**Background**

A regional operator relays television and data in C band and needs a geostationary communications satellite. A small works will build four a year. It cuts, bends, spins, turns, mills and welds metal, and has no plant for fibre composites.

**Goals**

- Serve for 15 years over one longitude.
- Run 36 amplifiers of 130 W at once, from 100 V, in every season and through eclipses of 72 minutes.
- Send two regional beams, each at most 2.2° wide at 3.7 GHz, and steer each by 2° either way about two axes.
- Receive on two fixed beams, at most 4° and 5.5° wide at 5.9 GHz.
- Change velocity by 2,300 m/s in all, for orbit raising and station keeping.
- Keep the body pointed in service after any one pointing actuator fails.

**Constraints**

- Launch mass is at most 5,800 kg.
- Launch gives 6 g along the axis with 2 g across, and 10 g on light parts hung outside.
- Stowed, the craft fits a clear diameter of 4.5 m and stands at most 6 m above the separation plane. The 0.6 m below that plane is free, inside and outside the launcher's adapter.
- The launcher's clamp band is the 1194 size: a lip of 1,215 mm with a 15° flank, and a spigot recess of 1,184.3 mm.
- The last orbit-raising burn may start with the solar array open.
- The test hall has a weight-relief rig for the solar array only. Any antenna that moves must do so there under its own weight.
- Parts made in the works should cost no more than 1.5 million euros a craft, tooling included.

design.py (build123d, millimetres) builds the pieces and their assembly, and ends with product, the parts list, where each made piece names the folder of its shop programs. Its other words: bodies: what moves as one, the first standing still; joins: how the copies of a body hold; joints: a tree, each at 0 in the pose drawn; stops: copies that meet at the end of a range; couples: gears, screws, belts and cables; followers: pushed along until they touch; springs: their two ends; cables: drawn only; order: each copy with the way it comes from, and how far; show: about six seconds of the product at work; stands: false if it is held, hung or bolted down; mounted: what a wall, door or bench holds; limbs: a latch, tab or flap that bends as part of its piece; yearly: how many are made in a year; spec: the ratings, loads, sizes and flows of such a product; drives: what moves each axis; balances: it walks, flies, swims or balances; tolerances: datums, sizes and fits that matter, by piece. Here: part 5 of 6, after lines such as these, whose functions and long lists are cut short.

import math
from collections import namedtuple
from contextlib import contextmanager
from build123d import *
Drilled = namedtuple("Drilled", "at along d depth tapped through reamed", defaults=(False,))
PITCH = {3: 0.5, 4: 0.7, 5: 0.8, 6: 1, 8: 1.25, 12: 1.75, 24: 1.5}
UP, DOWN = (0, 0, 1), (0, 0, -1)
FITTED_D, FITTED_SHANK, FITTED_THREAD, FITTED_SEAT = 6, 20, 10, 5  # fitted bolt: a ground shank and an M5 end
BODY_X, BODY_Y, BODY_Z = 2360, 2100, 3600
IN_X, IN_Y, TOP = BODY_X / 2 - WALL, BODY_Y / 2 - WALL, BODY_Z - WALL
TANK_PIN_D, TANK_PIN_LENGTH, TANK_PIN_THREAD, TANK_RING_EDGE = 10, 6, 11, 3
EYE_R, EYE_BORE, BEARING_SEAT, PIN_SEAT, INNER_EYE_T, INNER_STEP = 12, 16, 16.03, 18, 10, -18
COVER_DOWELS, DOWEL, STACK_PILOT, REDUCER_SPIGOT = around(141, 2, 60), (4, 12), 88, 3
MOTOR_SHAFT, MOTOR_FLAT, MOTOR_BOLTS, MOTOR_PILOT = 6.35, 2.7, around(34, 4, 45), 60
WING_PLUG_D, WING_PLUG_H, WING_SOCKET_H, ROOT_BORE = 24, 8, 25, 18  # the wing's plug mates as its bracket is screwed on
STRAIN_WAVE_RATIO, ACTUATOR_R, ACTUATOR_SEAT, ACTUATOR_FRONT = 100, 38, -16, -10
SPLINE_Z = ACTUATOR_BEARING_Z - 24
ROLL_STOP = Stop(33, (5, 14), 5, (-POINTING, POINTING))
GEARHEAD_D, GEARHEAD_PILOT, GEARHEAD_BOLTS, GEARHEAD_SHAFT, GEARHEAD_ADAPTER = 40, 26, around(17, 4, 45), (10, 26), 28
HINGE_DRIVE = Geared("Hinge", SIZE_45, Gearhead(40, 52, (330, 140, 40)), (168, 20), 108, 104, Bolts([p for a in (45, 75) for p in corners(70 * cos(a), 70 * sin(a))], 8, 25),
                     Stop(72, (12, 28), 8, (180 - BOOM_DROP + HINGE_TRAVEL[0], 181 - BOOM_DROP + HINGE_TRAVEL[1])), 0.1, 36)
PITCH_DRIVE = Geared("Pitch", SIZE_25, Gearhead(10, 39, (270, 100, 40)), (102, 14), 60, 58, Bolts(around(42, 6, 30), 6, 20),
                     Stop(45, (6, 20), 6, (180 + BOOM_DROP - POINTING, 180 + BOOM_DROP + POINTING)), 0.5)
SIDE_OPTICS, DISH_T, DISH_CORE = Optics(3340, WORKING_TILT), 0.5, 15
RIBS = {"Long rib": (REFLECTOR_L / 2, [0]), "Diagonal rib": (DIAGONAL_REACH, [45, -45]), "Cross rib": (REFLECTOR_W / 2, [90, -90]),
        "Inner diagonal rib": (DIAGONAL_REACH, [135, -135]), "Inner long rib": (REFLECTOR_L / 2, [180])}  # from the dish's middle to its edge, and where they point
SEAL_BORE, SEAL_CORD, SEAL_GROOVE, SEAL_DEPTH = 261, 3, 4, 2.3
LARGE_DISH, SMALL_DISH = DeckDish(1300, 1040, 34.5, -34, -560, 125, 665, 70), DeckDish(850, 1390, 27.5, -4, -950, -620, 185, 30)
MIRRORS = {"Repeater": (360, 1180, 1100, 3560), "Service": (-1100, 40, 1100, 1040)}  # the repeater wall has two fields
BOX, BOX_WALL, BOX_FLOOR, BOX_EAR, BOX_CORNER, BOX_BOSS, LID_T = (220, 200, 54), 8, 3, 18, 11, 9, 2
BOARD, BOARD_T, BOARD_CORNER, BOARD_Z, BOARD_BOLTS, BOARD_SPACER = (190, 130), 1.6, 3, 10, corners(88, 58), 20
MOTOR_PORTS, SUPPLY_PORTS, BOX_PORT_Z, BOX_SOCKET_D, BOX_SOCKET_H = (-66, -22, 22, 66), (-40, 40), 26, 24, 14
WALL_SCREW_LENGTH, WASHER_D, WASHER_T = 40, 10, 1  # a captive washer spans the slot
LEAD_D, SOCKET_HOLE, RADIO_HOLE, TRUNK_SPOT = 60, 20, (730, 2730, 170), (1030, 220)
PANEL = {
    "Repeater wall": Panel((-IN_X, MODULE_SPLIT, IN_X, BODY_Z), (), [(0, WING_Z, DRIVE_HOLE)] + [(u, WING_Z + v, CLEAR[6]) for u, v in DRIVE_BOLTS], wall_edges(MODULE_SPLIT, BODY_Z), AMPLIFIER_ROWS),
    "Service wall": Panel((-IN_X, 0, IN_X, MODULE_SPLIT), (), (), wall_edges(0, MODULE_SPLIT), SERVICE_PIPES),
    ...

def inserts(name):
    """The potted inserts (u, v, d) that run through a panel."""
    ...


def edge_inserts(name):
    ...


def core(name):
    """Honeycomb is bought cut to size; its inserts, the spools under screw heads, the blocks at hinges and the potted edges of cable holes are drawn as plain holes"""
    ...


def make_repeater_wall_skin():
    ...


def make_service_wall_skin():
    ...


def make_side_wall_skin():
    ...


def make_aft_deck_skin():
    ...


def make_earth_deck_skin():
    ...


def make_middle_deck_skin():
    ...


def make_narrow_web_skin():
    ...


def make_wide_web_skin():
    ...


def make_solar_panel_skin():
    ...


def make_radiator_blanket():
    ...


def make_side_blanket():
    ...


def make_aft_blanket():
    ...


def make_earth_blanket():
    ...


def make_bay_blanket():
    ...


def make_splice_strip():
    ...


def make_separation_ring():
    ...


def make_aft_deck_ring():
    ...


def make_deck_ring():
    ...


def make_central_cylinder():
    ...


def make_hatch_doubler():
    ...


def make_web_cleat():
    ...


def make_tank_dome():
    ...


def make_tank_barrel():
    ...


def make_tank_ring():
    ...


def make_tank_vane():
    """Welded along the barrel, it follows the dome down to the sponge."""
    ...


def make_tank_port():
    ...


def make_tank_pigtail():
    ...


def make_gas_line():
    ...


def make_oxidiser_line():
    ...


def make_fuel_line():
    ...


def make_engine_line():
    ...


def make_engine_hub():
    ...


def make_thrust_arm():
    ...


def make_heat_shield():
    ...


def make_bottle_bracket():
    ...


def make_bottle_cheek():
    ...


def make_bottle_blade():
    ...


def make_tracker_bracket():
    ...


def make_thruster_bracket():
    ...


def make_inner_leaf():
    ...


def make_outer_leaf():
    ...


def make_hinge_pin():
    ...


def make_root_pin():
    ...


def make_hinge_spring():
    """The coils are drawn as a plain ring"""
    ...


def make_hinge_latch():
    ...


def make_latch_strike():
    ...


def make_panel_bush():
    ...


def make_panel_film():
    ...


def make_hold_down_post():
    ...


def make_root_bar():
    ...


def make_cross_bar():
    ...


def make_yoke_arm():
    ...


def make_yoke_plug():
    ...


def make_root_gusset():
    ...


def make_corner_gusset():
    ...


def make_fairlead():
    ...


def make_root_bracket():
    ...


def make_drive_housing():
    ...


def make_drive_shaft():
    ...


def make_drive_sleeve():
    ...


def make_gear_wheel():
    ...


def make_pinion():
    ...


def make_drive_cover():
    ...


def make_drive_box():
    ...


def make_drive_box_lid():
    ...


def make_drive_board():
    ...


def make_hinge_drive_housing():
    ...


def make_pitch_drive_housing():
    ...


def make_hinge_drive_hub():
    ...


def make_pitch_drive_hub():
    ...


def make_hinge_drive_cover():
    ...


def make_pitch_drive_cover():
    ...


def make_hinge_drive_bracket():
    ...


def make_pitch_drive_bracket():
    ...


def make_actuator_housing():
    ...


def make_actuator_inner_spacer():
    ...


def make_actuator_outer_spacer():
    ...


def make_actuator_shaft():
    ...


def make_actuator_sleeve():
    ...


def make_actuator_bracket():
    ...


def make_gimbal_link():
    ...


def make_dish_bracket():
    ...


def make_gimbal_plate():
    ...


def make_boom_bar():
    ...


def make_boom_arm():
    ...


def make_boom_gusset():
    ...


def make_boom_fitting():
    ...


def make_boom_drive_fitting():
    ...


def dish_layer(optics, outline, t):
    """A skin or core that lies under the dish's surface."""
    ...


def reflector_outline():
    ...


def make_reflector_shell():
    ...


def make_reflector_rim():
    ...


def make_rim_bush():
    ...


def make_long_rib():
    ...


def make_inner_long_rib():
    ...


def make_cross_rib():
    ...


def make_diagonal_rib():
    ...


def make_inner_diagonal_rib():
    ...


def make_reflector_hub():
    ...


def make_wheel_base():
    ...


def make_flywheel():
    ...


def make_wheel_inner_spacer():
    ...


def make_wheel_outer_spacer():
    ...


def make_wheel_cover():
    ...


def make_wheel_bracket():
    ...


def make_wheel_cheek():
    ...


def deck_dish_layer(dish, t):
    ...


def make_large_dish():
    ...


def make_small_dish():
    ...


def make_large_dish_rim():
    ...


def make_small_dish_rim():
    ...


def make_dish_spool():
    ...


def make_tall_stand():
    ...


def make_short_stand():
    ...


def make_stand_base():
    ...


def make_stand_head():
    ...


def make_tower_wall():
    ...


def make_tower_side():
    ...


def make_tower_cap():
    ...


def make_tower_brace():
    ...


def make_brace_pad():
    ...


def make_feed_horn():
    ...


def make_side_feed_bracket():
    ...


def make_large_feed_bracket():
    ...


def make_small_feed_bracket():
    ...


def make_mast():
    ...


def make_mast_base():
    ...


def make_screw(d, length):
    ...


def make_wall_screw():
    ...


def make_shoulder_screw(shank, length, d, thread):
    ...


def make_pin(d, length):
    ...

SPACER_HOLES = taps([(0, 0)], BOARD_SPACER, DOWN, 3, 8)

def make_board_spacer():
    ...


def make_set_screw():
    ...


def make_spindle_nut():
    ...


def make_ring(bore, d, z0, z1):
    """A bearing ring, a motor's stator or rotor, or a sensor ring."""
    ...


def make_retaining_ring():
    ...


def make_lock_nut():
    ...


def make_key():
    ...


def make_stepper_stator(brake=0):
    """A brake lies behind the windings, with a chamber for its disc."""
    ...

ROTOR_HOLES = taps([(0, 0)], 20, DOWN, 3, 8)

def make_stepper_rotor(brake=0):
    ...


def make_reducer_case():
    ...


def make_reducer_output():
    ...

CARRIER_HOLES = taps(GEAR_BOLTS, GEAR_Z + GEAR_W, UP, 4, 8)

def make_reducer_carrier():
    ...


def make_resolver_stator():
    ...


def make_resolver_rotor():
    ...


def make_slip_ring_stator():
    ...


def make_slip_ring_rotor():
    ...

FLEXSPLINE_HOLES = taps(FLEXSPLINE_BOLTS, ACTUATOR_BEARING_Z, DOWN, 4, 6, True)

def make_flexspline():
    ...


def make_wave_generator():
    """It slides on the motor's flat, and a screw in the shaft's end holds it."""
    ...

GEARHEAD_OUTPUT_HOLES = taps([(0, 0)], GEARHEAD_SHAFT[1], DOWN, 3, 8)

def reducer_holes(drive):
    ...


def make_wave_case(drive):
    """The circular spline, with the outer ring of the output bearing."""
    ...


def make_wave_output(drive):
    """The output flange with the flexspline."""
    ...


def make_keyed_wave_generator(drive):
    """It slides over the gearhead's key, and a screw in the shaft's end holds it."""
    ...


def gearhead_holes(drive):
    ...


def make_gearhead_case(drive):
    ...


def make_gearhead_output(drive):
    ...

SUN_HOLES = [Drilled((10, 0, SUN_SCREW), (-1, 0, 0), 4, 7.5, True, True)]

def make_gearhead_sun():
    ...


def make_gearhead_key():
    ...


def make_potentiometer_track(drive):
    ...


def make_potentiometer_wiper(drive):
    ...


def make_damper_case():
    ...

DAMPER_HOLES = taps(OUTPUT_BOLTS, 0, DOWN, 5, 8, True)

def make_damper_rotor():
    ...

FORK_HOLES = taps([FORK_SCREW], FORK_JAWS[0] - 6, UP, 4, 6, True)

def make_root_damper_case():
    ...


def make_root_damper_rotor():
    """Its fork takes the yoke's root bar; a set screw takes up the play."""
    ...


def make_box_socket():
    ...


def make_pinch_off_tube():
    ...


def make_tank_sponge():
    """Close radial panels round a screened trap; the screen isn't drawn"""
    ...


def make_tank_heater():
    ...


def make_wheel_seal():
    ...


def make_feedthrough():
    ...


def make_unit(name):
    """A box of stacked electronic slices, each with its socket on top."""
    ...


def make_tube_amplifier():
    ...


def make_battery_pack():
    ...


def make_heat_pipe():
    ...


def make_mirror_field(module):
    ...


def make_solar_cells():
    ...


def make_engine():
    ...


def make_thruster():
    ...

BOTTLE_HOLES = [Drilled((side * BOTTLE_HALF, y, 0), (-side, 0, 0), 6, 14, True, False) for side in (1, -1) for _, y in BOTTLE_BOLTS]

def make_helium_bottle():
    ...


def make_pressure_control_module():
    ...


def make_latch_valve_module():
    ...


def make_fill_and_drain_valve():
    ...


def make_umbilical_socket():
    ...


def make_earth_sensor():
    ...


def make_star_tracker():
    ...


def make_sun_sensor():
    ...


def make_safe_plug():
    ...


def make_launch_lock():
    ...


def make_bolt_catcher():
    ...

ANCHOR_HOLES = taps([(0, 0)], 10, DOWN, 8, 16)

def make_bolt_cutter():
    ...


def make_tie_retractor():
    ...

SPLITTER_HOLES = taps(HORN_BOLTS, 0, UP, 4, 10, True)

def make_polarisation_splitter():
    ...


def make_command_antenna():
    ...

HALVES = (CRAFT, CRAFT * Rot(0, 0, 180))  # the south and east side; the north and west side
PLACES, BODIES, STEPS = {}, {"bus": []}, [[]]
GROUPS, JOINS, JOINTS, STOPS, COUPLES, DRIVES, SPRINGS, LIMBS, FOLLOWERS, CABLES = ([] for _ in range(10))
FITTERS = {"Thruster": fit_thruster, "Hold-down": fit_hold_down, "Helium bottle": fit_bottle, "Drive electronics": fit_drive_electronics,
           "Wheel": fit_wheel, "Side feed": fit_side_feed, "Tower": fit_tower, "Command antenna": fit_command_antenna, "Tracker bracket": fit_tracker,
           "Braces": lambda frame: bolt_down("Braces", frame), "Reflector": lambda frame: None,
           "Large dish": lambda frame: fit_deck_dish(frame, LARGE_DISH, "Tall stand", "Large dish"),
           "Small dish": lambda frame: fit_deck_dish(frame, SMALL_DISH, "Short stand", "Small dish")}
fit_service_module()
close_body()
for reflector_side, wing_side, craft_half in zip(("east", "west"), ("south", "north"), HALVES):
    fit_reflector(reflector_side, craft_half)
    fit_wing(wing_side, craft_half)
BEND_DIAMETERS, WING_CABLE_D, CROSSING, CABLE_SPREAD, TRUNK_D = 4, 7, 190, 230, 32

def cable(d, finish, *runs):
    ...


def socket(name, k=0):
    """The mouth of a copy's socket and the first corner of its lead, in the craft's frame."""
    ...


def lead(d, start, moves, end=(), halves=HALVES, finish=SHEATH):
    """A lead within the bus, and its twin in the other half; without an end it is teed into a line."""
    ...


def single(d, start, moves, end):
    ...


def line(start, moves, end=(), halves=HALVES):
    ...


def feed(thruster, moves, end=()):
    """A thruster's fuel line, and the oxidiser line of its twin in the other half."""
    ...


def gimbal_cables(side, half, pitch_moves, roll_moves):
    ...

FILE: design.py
feed(4, "z-125 x910 y-890 z250 y-760 x1100")
feed(11, "x1195 z2560 y-770 z2650 x1100 y-40 z3380 x740 y870 x910 z2620 y910")
feed(8, "y-884 x910 z3520 x1020 y-80 z3380 y-40")
feed(2, "x-890 y910 z40 y740 x-40 z120 x40 z40 x440 y820 x480")
feed(12, "z160 y960 z240 y860 x-1120 z40 y920 x-930 y840 x-890")
feed(13, "x-1195 y-770 z250 y-850 x-1120 z140 y-40 x-740 y40 x-1120 y860")
feed(3, "y-884 x-890 z100 x-1120 y-760 z140")
feed(14, "y830 z2740 y760 z2676 x-1120 y888 z1960 x200 y1000 x870 y910 z2680 x910")
feed(6, "z3740 x-920 z2680 y1000 x-1120 z2600 y888")
feed(7, "z3740 y-890 x-910 z3520 y-40 z3440 x-720 y40 x-960 z3560 y898 x-920")
# Fill and drain: oxidiser, fuel, their vents, helium
line(socket("Fill and drain valve-1"), "y-380 x z y", socket("Latch valve module-1", 2))
line(socket("Fill and drain valve-3"), "x-540 z880 y-740 x160 y-800 z1100 x560 y z x", socket("Pressure control module-1", 4), HALVES[:1])
line(socket("Fill and drain valve-4"), "x1080 z1100 y40 x680 z1440 y-40 z y x", socket("Pressure control module-1", 5), HALVES[:1])
line(socket("Fill and drain valve-5"), "x1080 z y x", socket("Pressure control module-1", 3), HALVES[:1])
# Drives
lead(5, socket("Drive box-1"), "x720 y600 x z y", socket("Stepper stator-1"))
lead(5, socket("Drive box-1", 1), "z1380 x740 y40 x1100 y360 z y760 x1240 y x", socket("Hinge stepper stator-1"))
for reflector_side, craft_half in zip(("east", "west"), HALVES):
    gimbal_cables(reflector_side, craft_half, "z1080 y-360 x1100 z y-770 x y", "z1080 y-340 x1100 z y-770 x y")
lead(4, socket("Resolver stator-1"), "x160 y880 z1000 x y720 z y", socket("Remote unit-1", 1))
lead(4, socket("Resolver stator-2"), "x140 y870 z840 y740 x z y", socket("Remote unit-1", 2))
lead(4, socket("Drive box-1", 5), "z1760 x1040 z1100 y-320 z1020 y-38 x740 z y x", socket("Computer-1"))
single(6, socket("Feedthrough-1"), "y460 x480 y660 x40 z1420 x-740 y z x", socket("Wheel drive unit-1"))
single(6, socket("Feedthrough-2"), "z1080 x40 z1400 x z y", socket("Wheel drive unit-1", 1))
single(6, socket("Feedthrough-3"), "y z x", socket("Wheel drive unit-1", 2))
single(6, socket("Feedthrough-4"), "x-600 y80 z1400 x-660 y-80 x y z", socket("Wheel drive unit-1", 3))
# 100 V
single(10, socket("Slip ring stator-1"), "x-200 z860 y x z", socket("Power conditioning unit-1"))
single(10, socket("Slip ring stator-2"), "x220 z1020 x740 y-60 z880 y z x", socket("Power conditioning unit-1", 1))
lead(8, socket("Battery pack-3", 1), "z880 x z", socket("Battery pack-4"))
single(8, socket("Battery pack-1"), "y620 z620 y x-40 z180 x z", socket("Power conditioning unit-1", 2))
single(8, socket("Battery pack-6", 1), "y620 z620 y x z", socket("Power conditioning unit-1", 3))
single(8, socket("Battery pack-7"), "y-40 x720 z180 y x z", socket("Power conditioning unit-1", 4))
single(8, socket("Battery pack-12", 1), "y-260 z880 x-740 y x z", socket("Power conditioning unit-1", 5))
single(8, socket("Power conditioning unit-1", 6), "z100 y-680 x y z", socket("Power distribution unit-1"))
single(8, socket("Power conditioning unit-1", 7), "y40 z120 y-40 z40 y-660 x40 z120 x y z", socket("Power distribution unit-1", 1))
single(8, socket("Tube amplifier-1"), "z1100 x160 z860 y720 x-700 y-200 x z", socket("Power distribution unit-1", 2))
single(8, socket("Tube amplifier-10", 1), "z1100 x-1020 y320 z1020 x-720 y60 z940 y-40 z y x", socket("Power distribution unit-1", 3))
single(8, socket("Tube amplifier-19"), "z1100 x-220 z1020 x-780 y z x", socket("Power distribution unit-1", 4))
single(8, socket("Tube amplifier-28", 1), "z1100 x140 z860 y-700 x z", socket("Power distribution unit-1", 5))
single(5, socket("Safe plug-1"), "z40 y40 x-720 z100 y x z", socket("Power distribution unit-1", 6))
single(5, socket("Safe plug-2"), "x40 y-700 z100 x-40 z40 x y z", socket("Power distribution unit-1", 7))
# 28 V
single(5, socket("Remote unit-1", 3), "z100 x720 y-720 x z", socket("Power distribution unit-1", 8))
single(5, socket("Remote unit-2", 3), "y-360 z160 y-80 x-720 y z x", socket("Power distribution unit-1", 9))
single(5, socket("Computer-1", 1), "z900 x720 y-60 z1020 y-720 x60 z860 x z", socket("Power distribution unit-1", 10))
single(5, socket("Computer-2", 1), "y x-760 z540 x z", socket("Power distribution unit-1", 11))
single(5, socket("Payload interface unit-1"), "z3400 y40 x660 y-40 z1120 y-500 x500 z1020 y-660 x40 z920 x-40 y z520 x z", socket("Power distribution unit-1", 12))
single(5, socket("Payload interface unit-2"), "y-300 x-1140 z1100 x-1080 z1020 x-1140 z y x", socket("Power distribution unit-1", 13))
single(5, socket("Command transponder-1"), "y-220 x580 z1100 y-820 x140 z900 y-740 x-40 y-820 z540 x y z", socket("Power distribution unit-1", 14))
single(5, socket("Command transponder-2"), "x-720 y40 z1360 y-40 z1100 y-320 x-1020 z1020 x y-720 z", socket("Power distribution unit-1", 15))
single(5, socket("Drive box-1", 4), "x1020 z1100 y-840 x220 z880 y-720 x y z", socket("Power distribution unit-1", 16))
single(5, socket("Drive box-2", 4), "x-680 z1360 y-40 z1100 y-440 x-500 y-500 z1020 y x-440 z x", socket("Power distribution unit-1", 17))
single(5, socket("Gyro package-1"), "x740 z1420 y-120 x600 z1100 y-880 x160 z860 y-680 x-40 z540 y x z", socket("Power distribution unit-1", 18))
single(5, socket("Wheel drive unit-1", 4), "y-320 x-1100 z1020 y z x", socket("Power distribution unit-1", 19))
# Data bus and sensors
lead(4, socket("Remote unit-1", 4), "y340 x960 y z x", socket("Computer-1", 2))
lead(4, socket("Payload interface unit-1", 1), "y280 x1120 z1120 y340 x1040 z x y", socket("Computer-1", 3))

lead(4, socket("Command transponder-1", 1), "x1100 z1080 y-320 z960 y-40 x660 z880 y z x", socket("Computer-1", 4))
single(4, socket("Computer-1", 5), "x720 y40 z880 y-680 x-80 z1000 x-600 y z x", socket("Computer-2", 5))
lead(4, socket("Sun sensor-3"), "y z x", socket("Payload interface unit-1", 2))
lead(4, socket("Sun sensor-7"), "y-240 x700 z3360 y280 z x y", socket("Payload interface unit-1", 3))
lead(4, socket("Sun sensor-5"), "y-40 z860 x720 y z x", socket("Computer-1", 9))
single(4, socket("Sun sensor-1"), "y-40 z160 y60 z y x", socket("Computer-1", 10))
single(4, socket("Sun sensor-2"), "x y z", socket("Payload interface unit-1", 7))
lead(6, socket("Umbilical socket-1"), "x y z", socket("Remote unit-1", 24))
single(4, socket("Tank heater-1"), "z180 x-720 y z x", socket("Remote unit-2", 23))
single(4, socket("Tank heater-2"), "z1100 y500 x-500 z1020 x-740 y60 z920 y z x", socket("Remote unit-2", 25))
lead(4, socket("Star tracker-1"), "z40 x y z", socket("Computer-1", 6))
lead(4, socket("Receiver-1"), "y560 z x y", socket("Payload interface unit-1", 4))
lead(4, socket("Receiver-2"), "y700 z1360 x40 z x y", socket("Payload interface unit-1", 5))
# Valves and pyrotechnics
lead(4, socket("Thruster-1"), "x z60 y320 z", socket("Remote unit-1", 5))
lead(4, socket("Thruster-2"), "z-120 y910 z-40 x-910 z160 y980 x-40 y720 x40 z520 x z y", socket("Remote unit-1", 6))
lead(4, socket("Thruster-5"), "z3720 y910 x890 z3560 y380 x1100 z1080 x1060 z360 x z y", socket("Remote unit-1", 7))
lead(4, socket("Thruster-6"), "x-900 z3540 x-40 z1960 y860 x160 z1020 x580 y z x", socket("Remote unit-1", 8))
lead(4, socket("Thruster-9"), "x1280 z270 x1100 y-300 x700 z160 y80 z y340 x y", socket("Remote unit-1", 9))
lead(4, socket("Thruster-10"), "z x1120 y x", socket("Remote unit-1", 10))
lead(4, socket("Thruster-11"), "y-760 x1120 z1120 y-300 x1080 z440 x680 z160 y40 z40 y x z", socket("Remote unit-1", 11))
lead(4, socket("Latch valve module-2"), "z360 x z y", socket("Remote unit-1", 12))
lead(3, socket("Bolt cutter-1"), "y680 x320 y520 x z y", socket("Remote unit-1", 13))
lead(3, socket("Bolt cutter-2"), "z40 x y z", socket("Remote unit-1", 14))
lead(3, socket("Bolt cutter-3"), "x1120 y z x", socket("Remote unit-1", 15))
lead(3, socket("Bolt cutter-4"), "x-40 y700 x520 y320 z240 x y z", socket("Remote unit-1", 16))
lead(3, socket("Bolt cutter-5"), "x450 z1080 x1020 y360 x1060 z y x", socket("Remote unit-1", 17))
lead(3, socket("Bolt cutter-6"), "y880 z1800 x200 z1020 x760 y z x", socket("Remote unit-1", 18))
lead(3, socket("Launch lock-1"), "y-600 z1640 y-300 z1160 x1060 z1040 x680 z920 y40 x600 z y300 x y", socket("Remote unit-1", 19))
lead(3, socket("Launch lock-2"), "y600 z1640 y300 z1160 x1060 z280 x800 z x y", socket("Remote unit-1", 20))
lead(3, socket("Launch lock-3"), "y200 z280 x y z", socket("Remote unit-1", 21))
lead(3, socket("Launch lock-4"), "y-80 x660 z120 y200 z240 x y z", socket("Remote unit-1", 22))
single(4, socket("Pressure control module-1"), "y-240 x720 z1360 y40 x1100 y320 z360 x y360 z y", socket("Remote unit-1", 23))
# Attitude sensors
single(4, socket("Gyro package-1", 1), "y380 x1040 z x y", socket("Computer-1", 7))
single(4, socket("Wheel drive unit-1", 5), "y-340 z1080 x-1020 z x y", socket("Computer-2", 7))
single(4, socket("Earth sensor-1"), "y240 z1080 y320 x1040 z1000 x y400 z y", socket("Computer-1", 8))
single(4, socket("Earth sensor-2"), "z3440 x-40 z1380 y820 z1080 x-220 z1000 x-680 y520 z y z800 x z", socket("Computer-2", 8))
# Radio frequency: feeds, switch matrix, receivers, input multiplexer, amplifiers, output multiplexer, feeds
single(4, socket("Switch matrix-1"), "z2880 y40 x-700 z y x", socket("Payload interface unit-2", 6))
single(8, socket("Polarisation splitter-3"), "y-810 z3640 x840 y-700 z3520 x40 z3360 x-720 y40 z y x", socket("Switch matrix-1", 1))
single(8, socket("Polarisation splitter-4"), "y-840 z3640 x850 y-720 z3520 x40 z3380 x-720 y80 z y x", socket("Switch matrix-1", 2))
single(6, socket("Receiver-1", 1), "y720 x-600 y z x", socket("Switch matrix-1", 3))
single(6, socket("Receiver-2", 1), "y740 z1440 y560 z x y", socket("Switch matrix-1", 4))
single(6, socket("Receiver-3", 1), "x-700 y40 z2840 y104 z y x", socket("Switch matrix-1", 5))
single(6, socket("Receiver-4", 1), "y-720 z1420 x-660 y40 z y x", socket("Switch matrix-1", 6))
lead(6, socket("Receiver-1", 2), "y770 x40 z1840 x-40 z y x", socket("Input multiplexer-1"))
lead(6, socket("Receiver-2", 2), "y770 z y", socket("Input multiplexer-1", 1))
single(6, socket("Polarisation splitter-1"), "y80 z3860 x1040 z3620 y z3540 y660 x40 z3420 x-40 z3540 x y z", socket("Switch matrix-1", 7))
single(6, socket("Polarisation splitter-2"), "y-80 z3860 x-1040 z3620 y-220 z3400 x-740 y z x", socket("Switch matrix-1", 8))
mux_port, feed_port = socket("Output multiplexer-1", 18)[0], socket("Polarisation splitter-1", 1)[0]  # flexible waveguide WR229
for craft_half in HALVES:
    cable(TRUNK_D, "#f6e3b8 paint", ("bus", craft_half, [mux_port, (mux_port[0], 700, mux_port[2]), (TRUNK_SPOT[0], 480, mux_port[2] + 60), (*TRUNK_SPOT, TOP - 110), (*TRUNK_SPOT, BODY_Z + 80),
                                                         (feed_port[0], TRUNK_SPOT[1], feed_port[2]), feed_port]))
single(6, socket("Command antenna-1"), "x-1080 z1000 y380 z y x", socket("Command transponder-2", 2))
single(6, socket("Command antenna-2"), "x1120 z y x", socket("Command transponder-1", 2))


def copies(piece, shape):
    return [place * shape for place in PLACES[piece]]


if __name__ == "__main__":
    assembly = Compound(children=[
        *copies("Separation ring", make_separation_ring()),  # Separation ring
        *copies("Central cylinder", make_central_cylinder()),  # Central cylinder
        *copies("Hatch doubler", make_hatch_doubler()),  # Hatch doubler
        *copies("Aft deck ring", make_aft_deck_ring()),  # Aft deck ring
        *copies("Aft deck skin", make_aft_deck_skin()),  # Aft deck skin
        *copies("Aft deck core", core("Aft deck")),  # Aft deck core
        *copies("Latch valve module", make_latch_valve_module()),  # Latch valve module
        *copies("Deck ring", make_deck_ring()),  # Deck ring
        *copies("Web cleat", make_web_cleat()),  # Web cleat
        *copies("Tank barrel", make_tank_barrel()),  # Tank barrel
        *copies("Tank ring", make_tank_ring()),  # Tank ring
        *copies("Tank vane", make_tank_vane()),  # Tank vane
        *copies("Tank dome", make_tank_dome()),  # Tank dome
        *copies("Tank port", make_tank_port()),  # Tank port
        *copies("Tank sponge", make_tank_sponge()),  # Tank sponge
        *copies("Tank pigtail", make_tank_pigtail()),  # Tank pigtail
        *copies("Tank heater", make_tank_heater()),  # Tank heater
        *copies("Tank screw", make_shoulder_screw(TANK_PIN_D, TANK_PIN_LENGTH, 8, TANK_PIN_THREAD)),  # Tank screw
        *copies("Wide web skin", make_wide_web_skin()),  # Wide web skin
        *copies("Wide web core", core("Wide web")),  # Wide web core
        *copies("Power conditioning unit", make_unit("Power conditioning unit")),  # Power conditioning unit
        *copies("Drive box", make_drive_box()),  # Drive box
        *copies("Box socket", make_box_socket()),  # Box socket
        *copies("Board spacer", make_board_spacer()),  # Board spacer
        *copies("Drive board", make_drive_board()),  # Drive board
        *copies("Drive box lid", make_drive_box_lid()),  # Drive box lid
        *copies("Command transponder", make_unit("Command transponder")),  # Command transponder
        *copies("Pressure control module", make_pressure_control_module()),  # Pressure control module
        *copies("Computer", make_unit("Computer")),  # Computer
        *copies("Remote unit", make_unit("Remote unit")),  # Remote unit
        *copies("Gyro package", make_unit("Gyro package")),  # Gyro package
        *copies("Helium bottle", make_helium_bottle()),  # Helium bottle
        *copies("Bottle bracket", make_bottle_bracket()),  # Bottle bracket
        *copies("Bottle cheek", make_bottle_cheek()),  # Bottle cheek
        *copies("Bottle blade", make_bottle_blade()),  # Bottle blade
        *copies("Payload interface unit", make_unit("Payload interface unit")),  # Payload interface unit
        *copies("Narrow web skin", make_narrow_web_skin()),  # Narrow web skin
        *copies("Narrow web core", core("Narrow web")),  # Narrow web core
        *copies("Power distribution unit", make_unit("Power distribution unit")),  # Power distribution unit
        *copies("Switch matrix", make_unit("Switch matrix")),  # Switch matrix
        *copies("Wheel drive unit", make_unit("Wheel drive unit")),  # Wheel drive unit
        *copies("Engine hub", make_engine_hub()),  # Engine hub
        *copies("Thrust arm", make_thrust_arm()),  # Thrust arm
        *copies("Heat shield", make_heat_shield()),  # Heat shield
        *copies("Apogee engine", make_engine()),  # Apogee engine
        *copies("Oxidiser line", make_oxidiser_line()),  # Oxidiser line
        *copies("Gas line", make_gas_line()),  # Gas line
        *copies("Engine line", make_engine_line()),  # Engine line
        *copies("Fuel line", make_fuel_line()),  # Fuel line
        *copies("Middle deck skin", make_middle_deck_skin()),  # Middle deck skin
        *copies("Middle deck core", core("Middle deck")),  # Middle deck core
        *copies("Wheel base", make_wheel_base()),  # Wheel base
        *copies("Feedthrough", make_feedthrough()),  # Feedthrough
        *copies("Pinch-off tube", make_pinch_off_tube()),  # Pinch-off tube
        *copies("Wheel stator", make_ring(50, 89, 35, 50)),  # Wheel stator
        *copies("Wheel magnets", make_ring(90, 101.94, 37, 53)),  # Wheel magnets
        *copies("Wheel bearing inner ring", make_ring(15, 20.4, 0, 9)),  # Wheel bearing inner ring
        *copies("Wheel bearing outer ring", make_ring(20.8, 32, 0, 9)),  # Wheel bearing outer ring
        *copies("Wheel inner spacer", make_wheel_inner_spacer()),  # Wheel inner spacer
        *copies("Wheel outer spacer", make_wheel_outer_spacer()),  # Wheel outer spacer
        *copies("Flywheel", make_flywheel()),  # Flywheel
        *copies("Spindle nut", make_spindle_nut()),  # Spindle nut
        *copies("Wheel seal", make_wheel_seal()),  # Wheel seal
        *copies("Wheel cover", make_wheel_cover()),  # Wheel cover
        *copies("Wheel bracket", make_wheel_bracket()),  # Wheel bracket
        *copies("Wheel cheek", make_wheel_cheek()),  # Wheel cheek
        *copies("Earth deck skin", make_earth_deck_skin()),  # Earth deck skin
        *copies("Earth deck core", core("Earth deck")),  # Earth deck core
        *copies("Service wall skin", make_service_wall_skin()),  # Service wall skin
        *copies("Service wall core", core("Service wall")),  # Service wall core
        *copies("Heat pipe", make_heat_pipe()),  # Heat pipe
        *copies("Battery pack", make_battery_pack()),  # Battery pack
        *copies("Splice strip", make_splice_strip()),  # Splice strip
        *copies("Repeater wall skin", make_repeater_wall_skin()),  # Repeater wall skin
        *copies("Repeater wall core", core("Repeater wall")),  # Repeater wall core
        *copies("Tube amplifier", make_tube_amplifier()),  # Tube amplifier
        *copies("Output multiplexer", make_unit("Output multiplexer")),  # Output multiplexer
        *copies("Input multiplexer", make_unit("Input multiplexer")),  # Input multiplexer
        *copies("Receiver", make_unit("Receiver")),  # Receiver
        *copies("Drive housing", make_drive_housing()),  # Drive housing
        *copies("Drive bearing inner ring", make_ring(50, 60, 0, 16)),  # Drive bearing inner ring
        *copies("Drive bearing outer ring", make_ring(60.1, 80, 0, 16)),  # Drive bearing outer ring
        *copies("Drive shaft", make_drive_shaft()),  # Drive shaft
        *copies("Wing socket", make_pin(WING_PLUG_D - 0.1, WING_SOCKET_H)),  # Wing socket
        *copies("Dowel pin", make_pin(*DOWEL)),  # Dowel pin
        *copies("Lock nut", make_lock_nut()),  # Lock nut
        *copies("Drive sleeve", make_drive_sleeve()),  # Drive sleeve
        *copies("Key", make_key()),  # Key
        *copies("Reducer case", make_reducer_case()),  # Reducer case
        *copies("Reducer output", make_reducer_output()),  # Reducer output
        *copies("Reducer carrier", make_reducer_carrier()),  # Reducer carrier
        *copies("Gear wheel", make_gear_wheel()),  # Gear wheel
        *copies("Stepper stator", make_stepper_stator()),  # Stepper stator
        *copies("Stepper rotor", make_stepper_rotor()),  # Stepper rotor
        *copies("Pinion", make_pinion()),  # Pinion
        *copies("Set screw", make_set_screw()),  # Set screw
        *copies("Drive cover", make_drive_cover()),  # Drive cover
        *copies("Resolver stator", make_resolver_stator()),  # Resolver stator
        *copies("Resolver rotor", make_resolver_rotor()),  # Resolver rotor
        *copies("Slip ring stator", make_slip_ring_stator()),  # Slip ring stator
        *copies("Slip ring rotor", make_slip_ring_rotor()),  # Slip ring rotor
        *copies("Side wall skin", make_side_wall_skin()),  # Side wall skin
        *copies("Side wall core", core("Side wall")),  # Side wall core
        *copies("Radiator blanket", make_radiator_blanket()),  # Radiator blanket
        *copies("Repeater mirrors", make_mirror_field("Repeater")),  # Repeater mirrors
        *copies("Service mirrors", make_mirror_field("Service")),  # Service mirrors
        *copies("Side blanket", make_side_blanket()),  # Side blanket
        *copies("Aft blanket", make_aft_blanket()),  # Aft blanket
        *copies("Bay blanket", make_bay_blanket()),  # Bay blanket
        *copies("Earth blanket", make_earth_blanket()),  # Earth blanket
        *copies("Thruster bracket", make_thruster_bracket()),  # Thruster bracket
        *copies("Thruster", make_thruster()),  # Thruster
        *copies("Star tracker", make_star_tracker()),  # Star tracker
        *copies("Tracker bracket", make_tracker_bracket()),  # Tracker bracket
        *copies("Fill and drain valve", make_fill_and_drain_valve()),  # Fill and drain valve
        *copies("Umbilical socket", make_umbilical_socket()),  # Umbilical socket
        *copies("Mast base", make_mast_base()),  # Mast base
        *copies("Mast", make_mast()),  # Mast
        *copies("Command antenna", make_command_antenna()),  # Command antenna
        *copies("Earth sensor", make_earth_sensor()),  # Earth sensor
        *copies("Side feed bracket", make_side_feed_bracket()),  # Side feed bracket
        *copies("Polarisation splitter", make_polarisation_splitter()),  # Polarisation splitter
        *copies("Feed horn", make_feed_horn()),  # Feed horn
        *copies("Tower side", make_tower_side()),  # Tower side
        *copies("Tower wall", make_tower_wall()),  # Tower wall
        *copies("Tower cap", make_tower_cap()),  # Tower cap
        *copies("Tower brace", make_tower_brace()),  # Tower brace
        *copies("Brace pad", make_brace_pad()),  # Brace pad
        *copies("Large feed bracket", make_large_feed_bracket()),  # Large feed bracket
        *copies("Small feed bracket", make_small_feed_bracket()),  # Small feed bracket
        *copies("Stand base", make_stand_base()),  # Stand base
        *copies("Short stand", make_short_stand()),  # Short stand
        *copies("Stand head", make_stand_head()),  # Stand head
        *copies("Small dish", make_small_dish()),  # Small dish
        *copies("Small dish core", deck_dish_layer(SMALL_DISH, DISH_CORE)),  # Small dish core
        *copies("Small dish rim", make_small_dish_rim()),  # Small dish rim
        *copies("Dish spool", make_dish_spool()),  # Dish spool
        *copies("Tall stand", make_tall_stand()),  # Tall stand
        *copies("Large dish", make_large_dish()),  # Large dish
        *copies("Large dish core", deck_dish_layer(LARGE_DISH, DISH_CORE)),  # Large dish core
        *copies("Large dish rim", make_large_dish_rim()),  # Large dish rim
        *copies("Safe plug", make_safe_plug()),  # Safe plug
        *copies("Hold-down post", make_hold_down_post()),  # Hold-down post
        *copies("Bolt cutter", make_bolt_cutter()),  # Bolt cutter
        *copies("Sun sensor", make_sun_sensor()),  # Sun sensor
        *copies("Launch lock", make_launch_lock()),  # Launch lock
        *copies("Boom bar", make_boom_bar()),  # Boom bar
        *copies("Boom arm", make_boom_arm()),  # Boom arm
        *copies("Boom gusset", make_boom_gusset()),  # Boom gusset
        *copies("Gimbal plate", make_gimbal_plate()),  # Gimbal plate
        *copies("Boom fitting", make_boom_fitting()),  # Boom fitting
        *copies("Boom drive fitting", make_boom_drive_fitting()),  # Boom drive fitting
        *copies("Hinge drive bracket", make_hinge_drive_bracket()),  # Hinge drive bracket
        *copies("Hinge drive housing", make_hinge_drive_housing()),  # Hinge drive housing
        *copies("Hinge drive hub", make_hinge_drive_hub()),  # Hinge drive hub
        *copies("Hinge drive cover", make_hinge_drive_cover()),  # Hinge drive cover
        *copies("Hinge reducer case", make_wave_case(HINGE_DRIVE)),  # Hinge reducer case
        *copies("Hinge reducer output", make_wave_output(HINGE_DRIVE)),  # Hinge reducer output
        *copies("Hinge wave generator", make_keyed_wave_generator(HINGE_DRIVE)),  # Hinge wave generator
        *copies("Hinge gearhead case", make_gearhead_case(HINGE_DRIVE)),  # Hinge gearhead case
        *copies("Hinge gearhead output", make_gearhead_output(HINGE_DRIVE)),  # Hinge gearhead output
        *copies("Hinge gearhead sun", make_gearhead_sun()),  # Hinge gearhead sun
        *copies("Hinge potentiometer track", make_potentiometer_track(HINGE_DRIVE)),  # Hinge potentiometer track
        *copies("Hinge potentiometer wiper", make_potentiometer_wiper(HINGE_DRIVE)),  # Hinge potentiometer wiper
        *copies("Hinge stop pin", make_pin(*HINGE_DRIVE.stop.pin)),  # Hinge stop pin
        *copies("Hinge stepper stator", make_stepper_stator(HINGE_DRIVE.brake)),  # Hinge stepper stator
        *copies("Hinge stepper rotor", make_stepper_rotor(HINGE_DRIVE.brake)),  # Hinge stepper rotor
        *copies("Pitch drive bracket", make_pitch_drive_bracket()),  # Pitch drive bracket
        *copies("Pitch drive housing", make_pitch_drive_housing()),  # Pitch drive housing
        *copies("Pitch drive hub", make_pitch_drive_hub()),  # Pitch drive hub
        *copies("Pitch drive cover", make_pitch_drive_cover()),  # Pitch drive cover
        *copies("Pitch reducer case", make_wave_case(PITCH_DRIVE)),  # Pitch reducer case
        *copies("Pitch reducer output", make_wave_output(PITCH_DRIVE)),  # Pitch reducer output
        *copies("Pitch wave generator", make_keyed_wave_generator(PITCH_DRIVE)),  # Pitch wave generator
        *copies("Pitch gearhead case", make_gearhead_case(PITCH_DRIVE)),  # Pitch gearhead case
        *copies("Pitch gearhead output", make_gearhead_output(PITCH_DRIVE)),  # Pitch gearhead output
        *copies("Pitch gearhead sun", make_gearhead_sun()),  # Pitch gearhead sun
        *copies("Pitch potentiometer track", make_potentiometer_track(PITCH_DRIVE)),  # Pitch potentiometer track
        *copies("Pitch potentiometer wiper", make_potentiometer_wiper(PITCH_DRIVE)),  # Pitch potentiometer wiper
        *copies("Pitch stop pin", make_pin(*PITCH_DRIVE.stop.pin)),  # Pitch stop pin
        *copies("Gearhead key", make_gearhead_key()),  # Gearhead key
        *copies("Actuator bracket", make_actuator_bracket()),  # Actuator bracket
        *copies("Actuator housing", make_actuator_housing()),  # Actuator housing
        *copies("Actuator bearing inner ring", make_ring(25, 35.8, 0, 12)),  # Actuator bearing inner ring
        *copies("Actuator bearing outer ring", make_ring(36.2, 47, 0, 12)),  # Actuator bearing outer ring
        *copies("Actuator sleeve", make_actuator_sleeve()),  # Actuator sleeve
        *copies("Actuator inner spacer", make_actuator_inner_spacer()),  # Actuator inner spacer
        *copies("Actuator outer spacer", make_actuator_outer_spacer()),  # Actuator outer spacer
        *copies("Stop pin", make_pin(*ROLL_STOP.pin)),  # Stop pin
        *copies("Potentiometer track", make_ring(35.2, 55.94, -17, -12)),  # Potentiometer track
        *copies("Potentiometer wiper", make_ring(28.04, 35, -16, -10)),  # Potentiometer wiper
        *copies("Actuator shaft", make_actuator_shaft()),  # Actuator shaft
        *copies("Circular spline", make_ring(44.1, MOTOR_PILOT - 0.04, SPLINE_Z - 8, SPLINE_Z)),  # Circular spline
        *copies("Flexspline", make_flexspline()),  # Flexspline
        *copies("Wave generator", make_wave_generator()),  # Wave generator
        *copies("Damper case", make_damper_case()),  # Damper case
        *copies("Damper rotor", make_damper_rotor()),  # Damper rotor
        *copies("Gimbal link", make_gimbal_link()),  # Gimbal link
        *copies("Dish bracket", make_dish_bracket()),  # Dish bracket
        *copies("Reflector shell", make_reflector_shell()),  # Reflector shell
        *copies("Reflector core", dish_layer(SIDE_OPTICS, reflector_outline(), DISH_CORE)),  # Reflector core
        *copies("Reflector hub", make_reflector_hub()),  # Reflector hub
        *copies("Reflector rim", make_reflector_rim()),  # Reflector rim
        *copies("Rim bush", make_rim_bush()),  # Rim bush
        *copies("Bolt catcher", make_bolt_catcher()),  # Bolt catcher
        *copies("Long rib", make_long_rib()),  # Long rib
        *copies("Diagonal rib", make_diagonal_rib()),  # Diagonal rib
        *copies("Cross rib", make_cross_rib()),  # Cross rib
        *copies("Inner diagonal rib", make_inner_diagonal_rib()),  # Inner diagonal rib
        *copies("Inner long rib", make_inner_long_rib()),  # Inner long rib
        *copies("Root bracket", make_root_bracket()),  # Root bracket
        *copies("Wing plug", make_pin(WING_PLUG_D - 0.1, WING_PLUG_H)),  # Wing plug
        *copies("Root damper case", make_root_damper_case()),  # Root damper case
        *copies("Root damper rotor", make_root_damper_rotor()),  # Root damper rotor
        *copies("Inner leaf", make_inner_leaf()),  # Inner leaf
        *copies("Hinge bearing", make_ring(8, EYE_BORE, 0, 8)),  # Hinge bearing
        *copies("Hinge spring", make_hinge_spring()),  # Hinge spring
        *copies("Outer leaf", make_outer_leaf()),  # Outer leaf
        *copies("Root pin", make_root_pin()),  # Root pin
        *copies("Retaining ring", make_retaining_ring()),  # Retaining ring
        *copies("Hinge latch", make_hinge_latch()),  # Hinge latch
        *copies("Latch strike", make_latch_strike()),  # Latch strike
        *copies("Fitted bolt", make_shoulder_screw(FITTED_D, FITTED_SHANK, 5, FITTED_THREAD)),  # Fitted bolt
        *copies("Hinge pin", make_hinge_pin()),  # Hinge pin
        *copies("Root bar", make_root_bar()),  # Root bar
        *copies("Yoke arm", make_yoke_arm()),  # Yoke arm
        *copies("Cross bar", make_cross_bar()),  # Cross bar
        *copies("Root gusset", make_root_gusset()),  # Root gusset
        *copies("Corner gusset", make_corner_gusset()),  # Corner gusset
        *copies("Yoke plug", make_yoke_plug()),  # Yoke plug
        *copies("Fairlead", make_fairlead()),  # Fairlead
        *copies("Solar panel skin", make_solar_panel_skin()),  # Solar panel skin
        *copies("Solar panel core", core("Solar panel")),  # Solar panel core
        *copies("Panel film", make_panel_film()),  # Panel film
        *copies("Solar cells", make_solar_cells()),  # Solar cells
        *copies("Panel bush", make_panel_bush()),  # Panel bush
        *copies("Tie retractor", make_tie_retractor()),  # Tie retractor
        *copies("Screw M3x8", make_screw(3, 8)),  # Screw M3x8
        *copies("Screw M4x10", make_screw(4, 10)),  # Screw M4x10
        *copies("Screw M4x12", make_screw(4, 12)),  # Screw M4x12
        *copies("Screw M4x16", make_screw(4, 16)),  # Screw M4x16
        *copies("Screw M4x45", make_screw(4, 45)),  # Screw M4x45
        *copies("Screw M4x55", make_screw(4, 55)),  # Screw M4x55
        *copies("Screw M4x8", make_screw(4, 8)),  # Screw M4x8
        *copies("Screw M5x12", make_screw(5, 12)),  # Screw M5x12
        *copies("Screw M5x16", make_screw(5, 16)),  # Screw M5x16
        *copies("Screw M5x30", make_screw(5, 30)),  # Screw M5x30
        *copies("Screw M5x35", make_screw(5, 35)),  # Screw M5x35
        *copies("Screw M5x40", make_screw(5, 40)),  # Screw M5x40
        *copies("Wall screw", make_wall_screw()),  # Wall screw
        *copies("Screw M5x50", make_screw(5, 50)),  # Screw M5x50
        *copies("Screw M6x10", make_screw(6, 10)),  # Screw M6x10
        *copies("Screw M6x16", make_screw(6, 16)),  # Screw M6x16
        *copies("Screw M6x20", make_screw(6, 20)),  # Screw M6x20
        *copies("Screw M6x25", make_screw(6, 25)),  # Screw M6x25
        *copies("Screw M6x35", make_screw(6, 35)),  # Screw M6x35
        *copies("Screw M8x25", make_screw(8, 25)),  # Screw M8x25
        *copies("Screw M8x45", make_screw(8, 45)),  # Screw M8x45
        *copies("Screw M12x35", make_screw(12, 35)),  # Screw M12x35
    ])


def made(name, material, finish, **more):
    return {name: {"folder": name.lower().replace(" ", "_").replace("-", "_"), "material": material, "finish": finish, **more}}


def bought(name, sold_as, grams, finish="aluminium", material="aluminium 6061-T6", holes=(), stud=None, **more):
    """stud: a male thread on the piece's axis (d, from, to)."""
    threads = [{"male": False, "d": h.d, "pitch": PITCH[h.d], "from": list(h.at), "to": list(Vector(h.at) + Vector(h.along) * h.depth)} for h in holes if h.tapped]
    if stud:
        threads.append({"male": True, "d": stud[0], "pitch": PITCH[stud[0]], "from": [0, 0, stud[1]], "to": [0, 0, stud[2]]})
    return {name: {"bought": sold_as, "grams": grams, "finish": finish, "material": material, **({"threads": threads} if threads else {}), **more}}


def honeycomb(name, density):
    """density in kg a cubic metre; each potted insert adds 12 grams."""
    panel = PANEL[name]
    depth = panel.thick - 2 * panel.skin
    area = (panel.box[2] - panel.box[0]) * (panel.box[3] - panel.box[1]) - sum(math.pi * d * d / (4 if panel.box[0] < 0 else 16) for *_, d in panel.holes)
    holes = [Drilled((u, v, 0), UP, d, depth, True, True) for u, v, d in inserts(name)] + edge_inserts(name)
    return bought(f"{name} core", f"aluminium honeycomb 5056, {depth:g} thick, {density} kg/m3, cut to size, with potted inserts ({name.lower()})",
                  round(area * depth * density / 1e6 + 12 * sum(hole.tapped for hole in holes)), "#e6e2d6 paint", "aluminium 5052-H32", holes)

def geared_pieces(drive):
    kind, unit, head, (pin_d, pin_length) = drive.name, drive.reducer, drive.gearhead, drive.stop.pin
    reducer = f"strain wave reducer size {unit.size}, {unit.ratio}:1, housed, with crossed roller output bearing, {unit.lasting} Nm lasting, {unit.peak} Nm peak"
    gearhead = f"planetary gearbox {head.ratio}:1, body {GEARHEAD_D}, keyed shaft {GEARHEAD_SHAFT[0]}, with motor flange {2 * ACTUATOR_R}"
    potentiometer = f"ring potentiometer, two tracks of 10 kohm, bore {drive.neck}"
    return [made(f"{kind} drive housing", STRONG, "aluminium"), made(f"{kind} drive hub", STRONG, "aluminium"), made(f"{kind} drive cover", BAR, "aluminium"), made(f"{kind} drive bracket", SHEET, PALE_GOLD),
            *[bought(f"{kind} {part}", reducer, grams, "steel", STEEL, holes)
              for part, grams, holes in zip(("reducer case", "reducer output", "wave generator"), unit.grams, ((), reducer_holes(drive), ()))],
            *[bought(f"{kind} gearhead {part}", gearhead, grams, "steel", STEEL, holes)
              for part, grams, holes in zip(("case", "output", "sun"), head.grams, (gearhead_holes(drive), GEARHEAD_OUTPUT_HOLES, SUN_HOLES))],
            bought(f"{kind} potentiometer track", potentiometer, round(0.5 * drive.neck), BLACK), bought(f"{kind} potentiometer wiper", potentiometer, round(0.2 * drive.neck), "brass", "brass C360"),
            bought(f"{kind} stop pin", f"hardened dowel pin ISO 8734 A, {pin_d} m6 x {pin_length}", round(0.0061 * pin_d ** 2 * pin_length), "steel", "bearing steel 100Cr6")]


SHEET, BAR, STRONG, PROFILE, TITANIUM, STEEL = "aluminium 5052-H32", "aluminium 6061-T6", "aluminium 7075-T6", "aluminium 6063-T6", "titanium grade 2", "stainless steel 304"
GOLD, PALE_GOLD, TAN, WHITE, BLACK = "#fbe0a0 plastic", "#f6e3b8 paint", "#dcb98c paint", "#f4f1ec paint", "#26262a paint"
STEPPER = "hybrid stepper motor 1.8 degrees, body 56, round flange 76 with pilot 60 and four holes on 68, duplicated windings, 28 V 0.5 A, 0.35 Nm"
BRAKED_STEPPER = STEPPER + ", with built-in spring-applied brake of 0.4 Nm, two coils of 28 V 0.2 A"
PLANETARY = "differential planetary reducer 49:1, rings of 96 and 98 teeth, hollow, self-locking"
STRAIN_WAVE = "strain wave reducer size 17, 100:1"
SLIP_RING = "slip ring stack, 8 power rings 100 V 15 A and 12 signal tracks"
RESOLVER = "pancake resolver with Hall zero sensor, bore 32"
ROOT_DAMPER = "rotary viscous damper with lug and fork, 36 x 40, 240 Nm s/rad, 50 Nm"
WHEEL_MOTOR = "frameless brushless motor 102 x 16 with Hall sensors, 28 V 4 A, 0.15 Nm"
DRIVE_BEARING_NAME = "angular-contact ball bearing 7010, 50 x 80 x 16, matched for preload"
WHEEL_BEARING_NAME = "angular-contact ball bearing 7002, 15 x 32 x 9, matched for preload, with vacuum oil"
ACTUATOR_BEARING_NAME = "angular-contact ball bearing 7005, 25 x 47 x 12, matched for preload"
POTENTIOMETER = "ring potentiometer, two tracks of 10 kohm, bore 28"
DISH_CORES = {"Reflector": 7.1, "Large dish": 1.33, "Small dish": 0.57}  # square metres
UNIT_NAMES = {"Output multiplexer": ("output multiplexer, 18 channels", 32000), "Input multiplexer": ("input multiplexer, 18 channels", 8000),
              "Receiver": ("C and Ku band receiver with down-converter, 28 V 15 W", 4500), "Power conditioning unit": ("power conditioning unit 100 V 8 kW with battery charger and fuses", 52000),
              "Power distribution unit": ("power distribution unit, 100 V and 28 V, with fuses and arm and fire relays", 38000), "Computer": ("on-board computer 28 V 30 W", 15000),
              "Remote unit": ("remote interface unit with valve and heater drivers, 28 V 20 W", 12000), "Command transponder": ("telemetry and command transponder 28 V 30 W", 6500),
              "Gyro package": ("gyro package, 4 gyros, 28 V 30 W", 14000), "Wheel drive unit": ("wheel drive unit, 4 channels of 28 V 4 A", 9000),
              "Switch matrix": ("coaxial redundancy switch matrix", 17000), "Payload interface unit": ("payload interface unit 28 V 15 W", 12000)}
PIECES = [
    *[made(f"{name} skin", SHEET, BLACK if "web" in name or name == "Middle deck" else PALE_GOLD) for name in PANEL if name != "Solar panel"],
    made("Solar panel skin", TITANIUM, WHITE), made("Panel film", "PET", GOLD),
    *[honeycomb(name, 26 if name == "Solar panel" else 72) for name in PANEL],
    *[bought(f"{name} core", f"formable aluminium honeycomb 5056, {DISH_CORE} thick, 32 kg/m3, cut to size, with a potted edge ({name.lower()})", round(32 * DISH_CORE * area), WHITE, SHEET)
      for name, area in DISH_CORES.items()],
    *[made(f"{name} blanket", "PET", GOLD) for name in ("Radiator", "Side", "Aft", "Earth")],
    made("Separation ring", BAR, "aluminium"), made("Deck ring", BAR, "aluminium"), made("Aft deck ring", BAR, "aluminium"), made("Web cleat", PROFILE, "aluminium"),
    made("Central cylinder", SHEET, "aluminium"), made("Hatch doubler", SHEET, "aluminium"), made("Splice strip", BAR, "aluminium"),
    *[made(name, TITANIUM, "titanium") for name in ("Tank dome", "Tank barrel", "Tank ring", "Tank vane", "Tank port", "Tank pigtail", "Gas line", "Oxidiser line", "Fuel line", "Engine line",
                                                    "Heat shield", "Bay blanket", "Inner leaf", "Drive shaft", "Actuator shaft", "Panel bush", "Rim bush")],
    *[made(name, "titanium grade 5", "titanium") for name in ("Outer leaf", "Hinge pin", "Root pin", "Latch strike")],
    made("Hold-down post", STRONG, PALE_GOLD), made("Engine hub", STRONG, "aluminium"), made("Thrust arm", STRONG, "aluminium"),
    made("Hinge spring", "stainless spring steel 301", "stainless steel"), made("Hinge latch", "stainless spring steel 301", "stainless steel", flexible=True),
    *[made(name, SHEET, "aluminium") for name in ("Bottle bracket", "Bottle cheek", "Bottle blade", "Wheel bracket", "Wheel cheek", "Wheel cover", "Gimbal link", "Dish bracket", "Drive box lid", "Fairlead")],
    *[made(name, SHEET, PALE_GOLD) for name in ("Thruster bracket", "Tracker bracket", "Actuator bracket", "Root gusset", "Corner gusset", "Boom gusset", "Stand base", "Stand head", "Tower wall", "Tower side",
                                                "Tower cap", "Brace pad", "Feed horn", "Side feed bracket", "Large feed bracket", "Small feed bracket", "Mast base", "Small dish", "Small dish rim")],
    *[made(name, PROFILE, PALE_GOLD) for name in ("Root bar", "Cross bar", "Yoke arm", "Boom bar", "Boom arm", "Reflector rim", "Tall stand", "Short stand", "Tower brace", "Mast")],
    *[made(name, BAR, "aluminium") for name in ("Yoke plug", "Root bracket", "Drive housing", "Drive sleeve", "Drive cover", "Drive box", "Actuator housing", "Actuator sleeve",
                                                "Gimbal plate", "Boom fitting", "Reflector hub", "Dish spool")],
    *[made(name, SHEET, TAN) for name in ("Reflector shell", *RIBS)], *[made(name, SHEET, "#f3e6e0 paint") for name in ("Large dish", "Large dish rim")],
    made("Gear wheel", "alloy steel 42CrMo4", "steel"), made("Pinion", "alloy steel 42CrMo4", "steel"), made("Drive board", "FR4", "green"),
    made("Wheel base", STRONG, "aluminium"), made("Boom drive fitting", STRONG, "aluminium"),
    *geared_pieces(HINGE_DRIVE), *geared_pieces(PITCH_DRIVE), bought("Gearhead key", "parallel key DIN 6885 A 3 x 3 x 16", 1, "steel", "steel C45"),
    *[made(name, STEEL, "stainless steel") for name in ("Flywheel", "Wheel inner spacer", "Wheel outer spacer", "Actuator inner spacer", "Actuator outer spacer")],
    *[{name: {"bought": "ISO4762 " + name.split()[1], "finish": "stainless steel"}} for name in PLACES if name.startswith("Screw")],
    {"Set screw": {"bought": "ISO4026 M4x6"}, "Retaining ring": {"bought": "DIN6799 6"}, "Spindle nut": {"bought": "ISO4035 M12x1"},
     "Wheel seal": {"bought": f"ORING {SEAL_BORE}x{SEAL_CORD}", "material": "rubber FKM"},
     "Dowel pin": {"bought": "ISO2338 {}x{}".format(*DOWEL)}, "Stop pin": {"bought": "ISO2338 {}x{}".format(*ROLL_STOP.pin)}},
    bought("Fitted bolt", f"fitted bolt, shank {FITTED_D} h6 x {FITTED_SHANK}, thread M5 x {FITTED_THREAD}", 8, "stainless steel", STEEL, stud=(5, -FITTED_SHANK, -FITTED_SHANK - FITTED_THREAD)),
    bought("Wall screw", f"socket screw ISO 4762 M5 x {WALL_SCREW_LENGTH}, A2-70, with captive washer {WASHER_D} x {WASHER_T}", 8, "stainless steel", STEEL, stud=(5, 0, WASHER_T - WALL_SCREW_LENGTH)),
    bought("Tank screw", f"shoulder screw 12.9, shoulder {TANK_PIN_D} h8 x {TANK_PIN_LENGTH}, thread M8 x {TANK_PIN_THREAD}", 16, "steel", "alloy steel 42CrMo4",
           stud=(8, -TANK_PIN_LENGTH, -TANK_PIN_LENGTH - TANK_PIN_THREAD)),
    bought("Board spacer", f"hexagon spacer M3 x {BOARD_SPACER}, male and female", 4, "stainless steel", STEEL, SPACER_HOLES, (3, 0, -8)),
    bought("Wheel bearing inner ring", WHEEL_BEARING_NAME, 10, "steel", "bearing steel 100Cr6"), bought("Wheel bearing outer ring", WHEEL_BEARING_NAME, 20, "steel", "bearing steel 100Cr6"),
    bought("Actuator bearing inner ring", ACTUATOR_BEARING_NAME, 30, "steel", "bearing steel 100Cr6"), bought("Actuator bearing outer ring", ACTUATOR_BEARING_NAME, 50, "steel", "bearing steel 100Cr6"),
    bought("Drive bearing inner ring", DRIVE_BEARING_NAME, 90, "steel", "bearing steel 100Cr6"), bought("Drive bearing outer ring", DRIVE_BEARING_NAME, 170, "steel", "bearing steel 100Cr6"),
    bought("Hinge bearing", "spherical plain bearing GE8C, 8 x 16 x 8, PTFE lined", 8, "steel", "bearing steel 100Cr6"),
    bought("Lock nut", "lock nut KM10, M50x1.5", 140, "steel", "steel C45", threads=[{"male": False, "d": 50, "pitch": 1.5, "from": [0, 0, 0], "to": [0, 0, -11]}]),
    bought("Key", "parallel key DIN 6885 A 8 x 7 x 20", 8, "steel", "steel C45"),
    bought("Stepper stator", STEPPER, 560, "steel", STEEL), bought("Stepper rotor", STEPPER, 160, "steel", STEEL, ROTOR_HOLES),
    bought("Hinge stepper stator", BRAKED_STEPPER, 810, "steel", STEEL), bought("Hinge stepper rotor", BRAKED_STEPPER, 210, "steel", STEEL, ROTOR_HOLES),
    bought("Reducer case", PLANETARY, 1300, "steel", STEEL), bought("Reducer output", PLANETARY, 700, "steel", STEEL), bought("Reducer carrier", PLANETARY, 650, "steel", STEEL, CARRIER_HOLES),
    bought("Resolver stator", RESOLVER, 330, BLACK), bought("Resolver rotor", RESOLVER, 180, "copper", STEEL),
    bought("Slip ring stator", SLIP_RING, 900), bought("Slip ring rotor", SLIP_RING, 600, "gold", "brass C360"),
    bought("Circular spline", STRAIN_WAVE, 80, "steel", STEEL), bought("Flexspline", STRAIN_WAVE, 55, "steel", STEEL, FLEXSPLINE_HOLES), bought("Wave generator", STRAIN_WAVE, 65, "steel", STEEL),
    bought("Potentiometer track", POTENTIOMETER, 15, BLACK), bought("Potentiometer wiper", POTENTIOMETER, 6, "brass", "brass C360"),
    bought("Damper case", "rotary viscous damper with bearing, flange 106", 520, PALE_GOLD), bought("Damper rotor", "rotary viscous damper with bearing, flange 106", 380, "steel", STEEL, DAMPER_HOLES),
    bought("Root damper case", ROOT_DAMPER, 190, PALE_GOLD, TITANIUM), bought("Root damper rotor", ROOT_DAMPER, 170, "titanium", TITANIUM, FORK_HOLES),
    bought("Wheel stator", WHEEL_MOTOR, 380, "copper", STEEL), bought("Wheel magnets", WHEEL_MOTOR, 220, "steel", STEEL),
    bought("Box socket", "circular wall socket M24x1.5, 19 pins of 3 A, with pigtails", 30, stud=(BOX_SOCKET_D, 0, -BOX_WALL)),
    bought("Wing socket", "blind-mate socket, shell 24, 4 pins of 23 A and 8 signal pins", 25), bought("Wing plug", "blind-mate plug, shell 24, 4 pins of 23 A and 8 signal pins", 10),
    bought("Pinch-off tube", "copper pump-out tube 6 with flange", 8, "copper", "copper C110"),
    bought("Feedthrough", "hermetic socket, 9 pins, 5 A", 25, "steel", STEEL),
    *[bought(name, sold_as, grams, BLACK) for name, (sold_as, grams) in UNIT_NAMES.items()],
    bought("Tube amplifier", "travelling-wave tube amplifier with high-voltage supply and channel amplifier, 100 V 130 W", 3000),
    bought("Battery pack", "nickel-hydrogen battery pack, 9 cells of 100 Ah in aluminium sleeves with heaters, 11.25 V", 22000, "stainless steel"),
    bought("Heat pipe", "flanged ammonia heat pipe 30 x 24 x 2200", 1500),
    *[bought(f"{module} mirrors", f"optical solar reflectors, silvered glass 40 x 40, field of {u1 - u0} x {v1 - v0}", round(0.0006 * (u1 - u0) * (v1 - v0)), "#fbe6b4 plastic", "glass")
      for module, (u0, v0, u1, v1) in MIRRORS.items()],
    bought("Solar cells", "triple-junction gallium arsenide cell strings with cover glass and blocking diodes, 100 V 1000 W", 4370, "#7fb2e5 paint", "glass"),
    bought("Apogee engine", "bipropellant apogee engine 490 N with 27 V valves", 4800, "blackened steel", TITANIUM),
    bought("Thruster", "bipropellant thruster 10 N with dual-seat 27 V valves", 650, "stainless steel", TITANIUM),
    bought("Helium bottle", "carbon-wrapped titanium helium bottle, 90 litres, 300 bar", 19000, BLACK, TITANIUM, BOTTLE_HOLES),
    bought("Pressure control module", "helium regulator 17 bar with filter, pyrotechnic and check valves, and a relief valve with burst disc, 22 bar, for each tank", 9000, "titanium", TITANIUM),
    bought("Latch valve module", "propellant latch valves with fill port, filter and pressure transducer, 27 V", 3200, "titanium", TITANIUM),
    bought("Fill and drain valve", "fill and drain valve for 6.35 tube, with sealing cap, 310 bar", 160, "titanium", TITANIUM),
    bought("Tank sponge", "propellant management sponge with screened trap, 270 x 150", 1300, "titanium", TITANIUM),
    bought("Tank heater", "polyimide foil heater with thermostat, 28 V 30 W", 250, GOLD, "PET"),
    bought("Umbilical socket", "launcher umbilical socket with separation switch", 600, PALE_GOLD),
    bought("Earth sensor", "infrared Earth sensor 28 V 5 W", 3500, PALE_GOLD), bought("Star tracker", "star tracker 28 V 8 W", 3200, BLACK),
    bought("Sun sensor", "digital Sun sensor 28 V 1 W", 450, "#d9c08a paint"), bought("Safe plug", "safe and arm plug with socket", 350, "#d9c08a paint"),
    bought("Launch lock", "pyrotechnic release nut", 300, PALE_GOLD, TITANIUM), bought("Bolt catcher", "release bolt M8 with spring catcher", 60, PALE_GOLD, TITANIUM),
    bought("Bolt cutter", "pyrotechnic cutter with flange, cone seat and M8 anchor", 320, PALE_GOLD, TITANIUM, ANCHOR_HOLES),
    bought("Tie retractor", "aramid tie 5, 20 kN, with M8 end, tensioning nut and spring reel", 70, "titanium", TITANIUM),
    bought("Polarisation splitter", "orthomode transducer, bore 54", 550, PALE_GOLD, BAR, SPLITTER_HOLES), bought("Command antenna", "wide-beam command antenna", 900, WHITE),
]
WINGS, REFLECTORS = ("south", "north"), ("east", "west")
LATCH_MOMENTS = {"root hinge": 162, "panel hinge 1": 113, "panel hinge 2": 70}  # when the apogee engine starts with the wings open
GROUND_MOMENTS = {"hinge": 750, "pitch": 95}  # of a reflector's weight
product = {
    "name": "Geostationary communications satellite",
    "yearly": 4,
    "pieces": {name: piece for entry in PIECES for name, piece in entry.items()},
    "bodies": BODIES, "joins": JOINS, "joints": JOINTS, "stops": STOPS, "couples": COUPLES, "drives": DRIVES, "springs": SPRINGS, "limbs": LIMBS, "followers": FOLLOWERS,
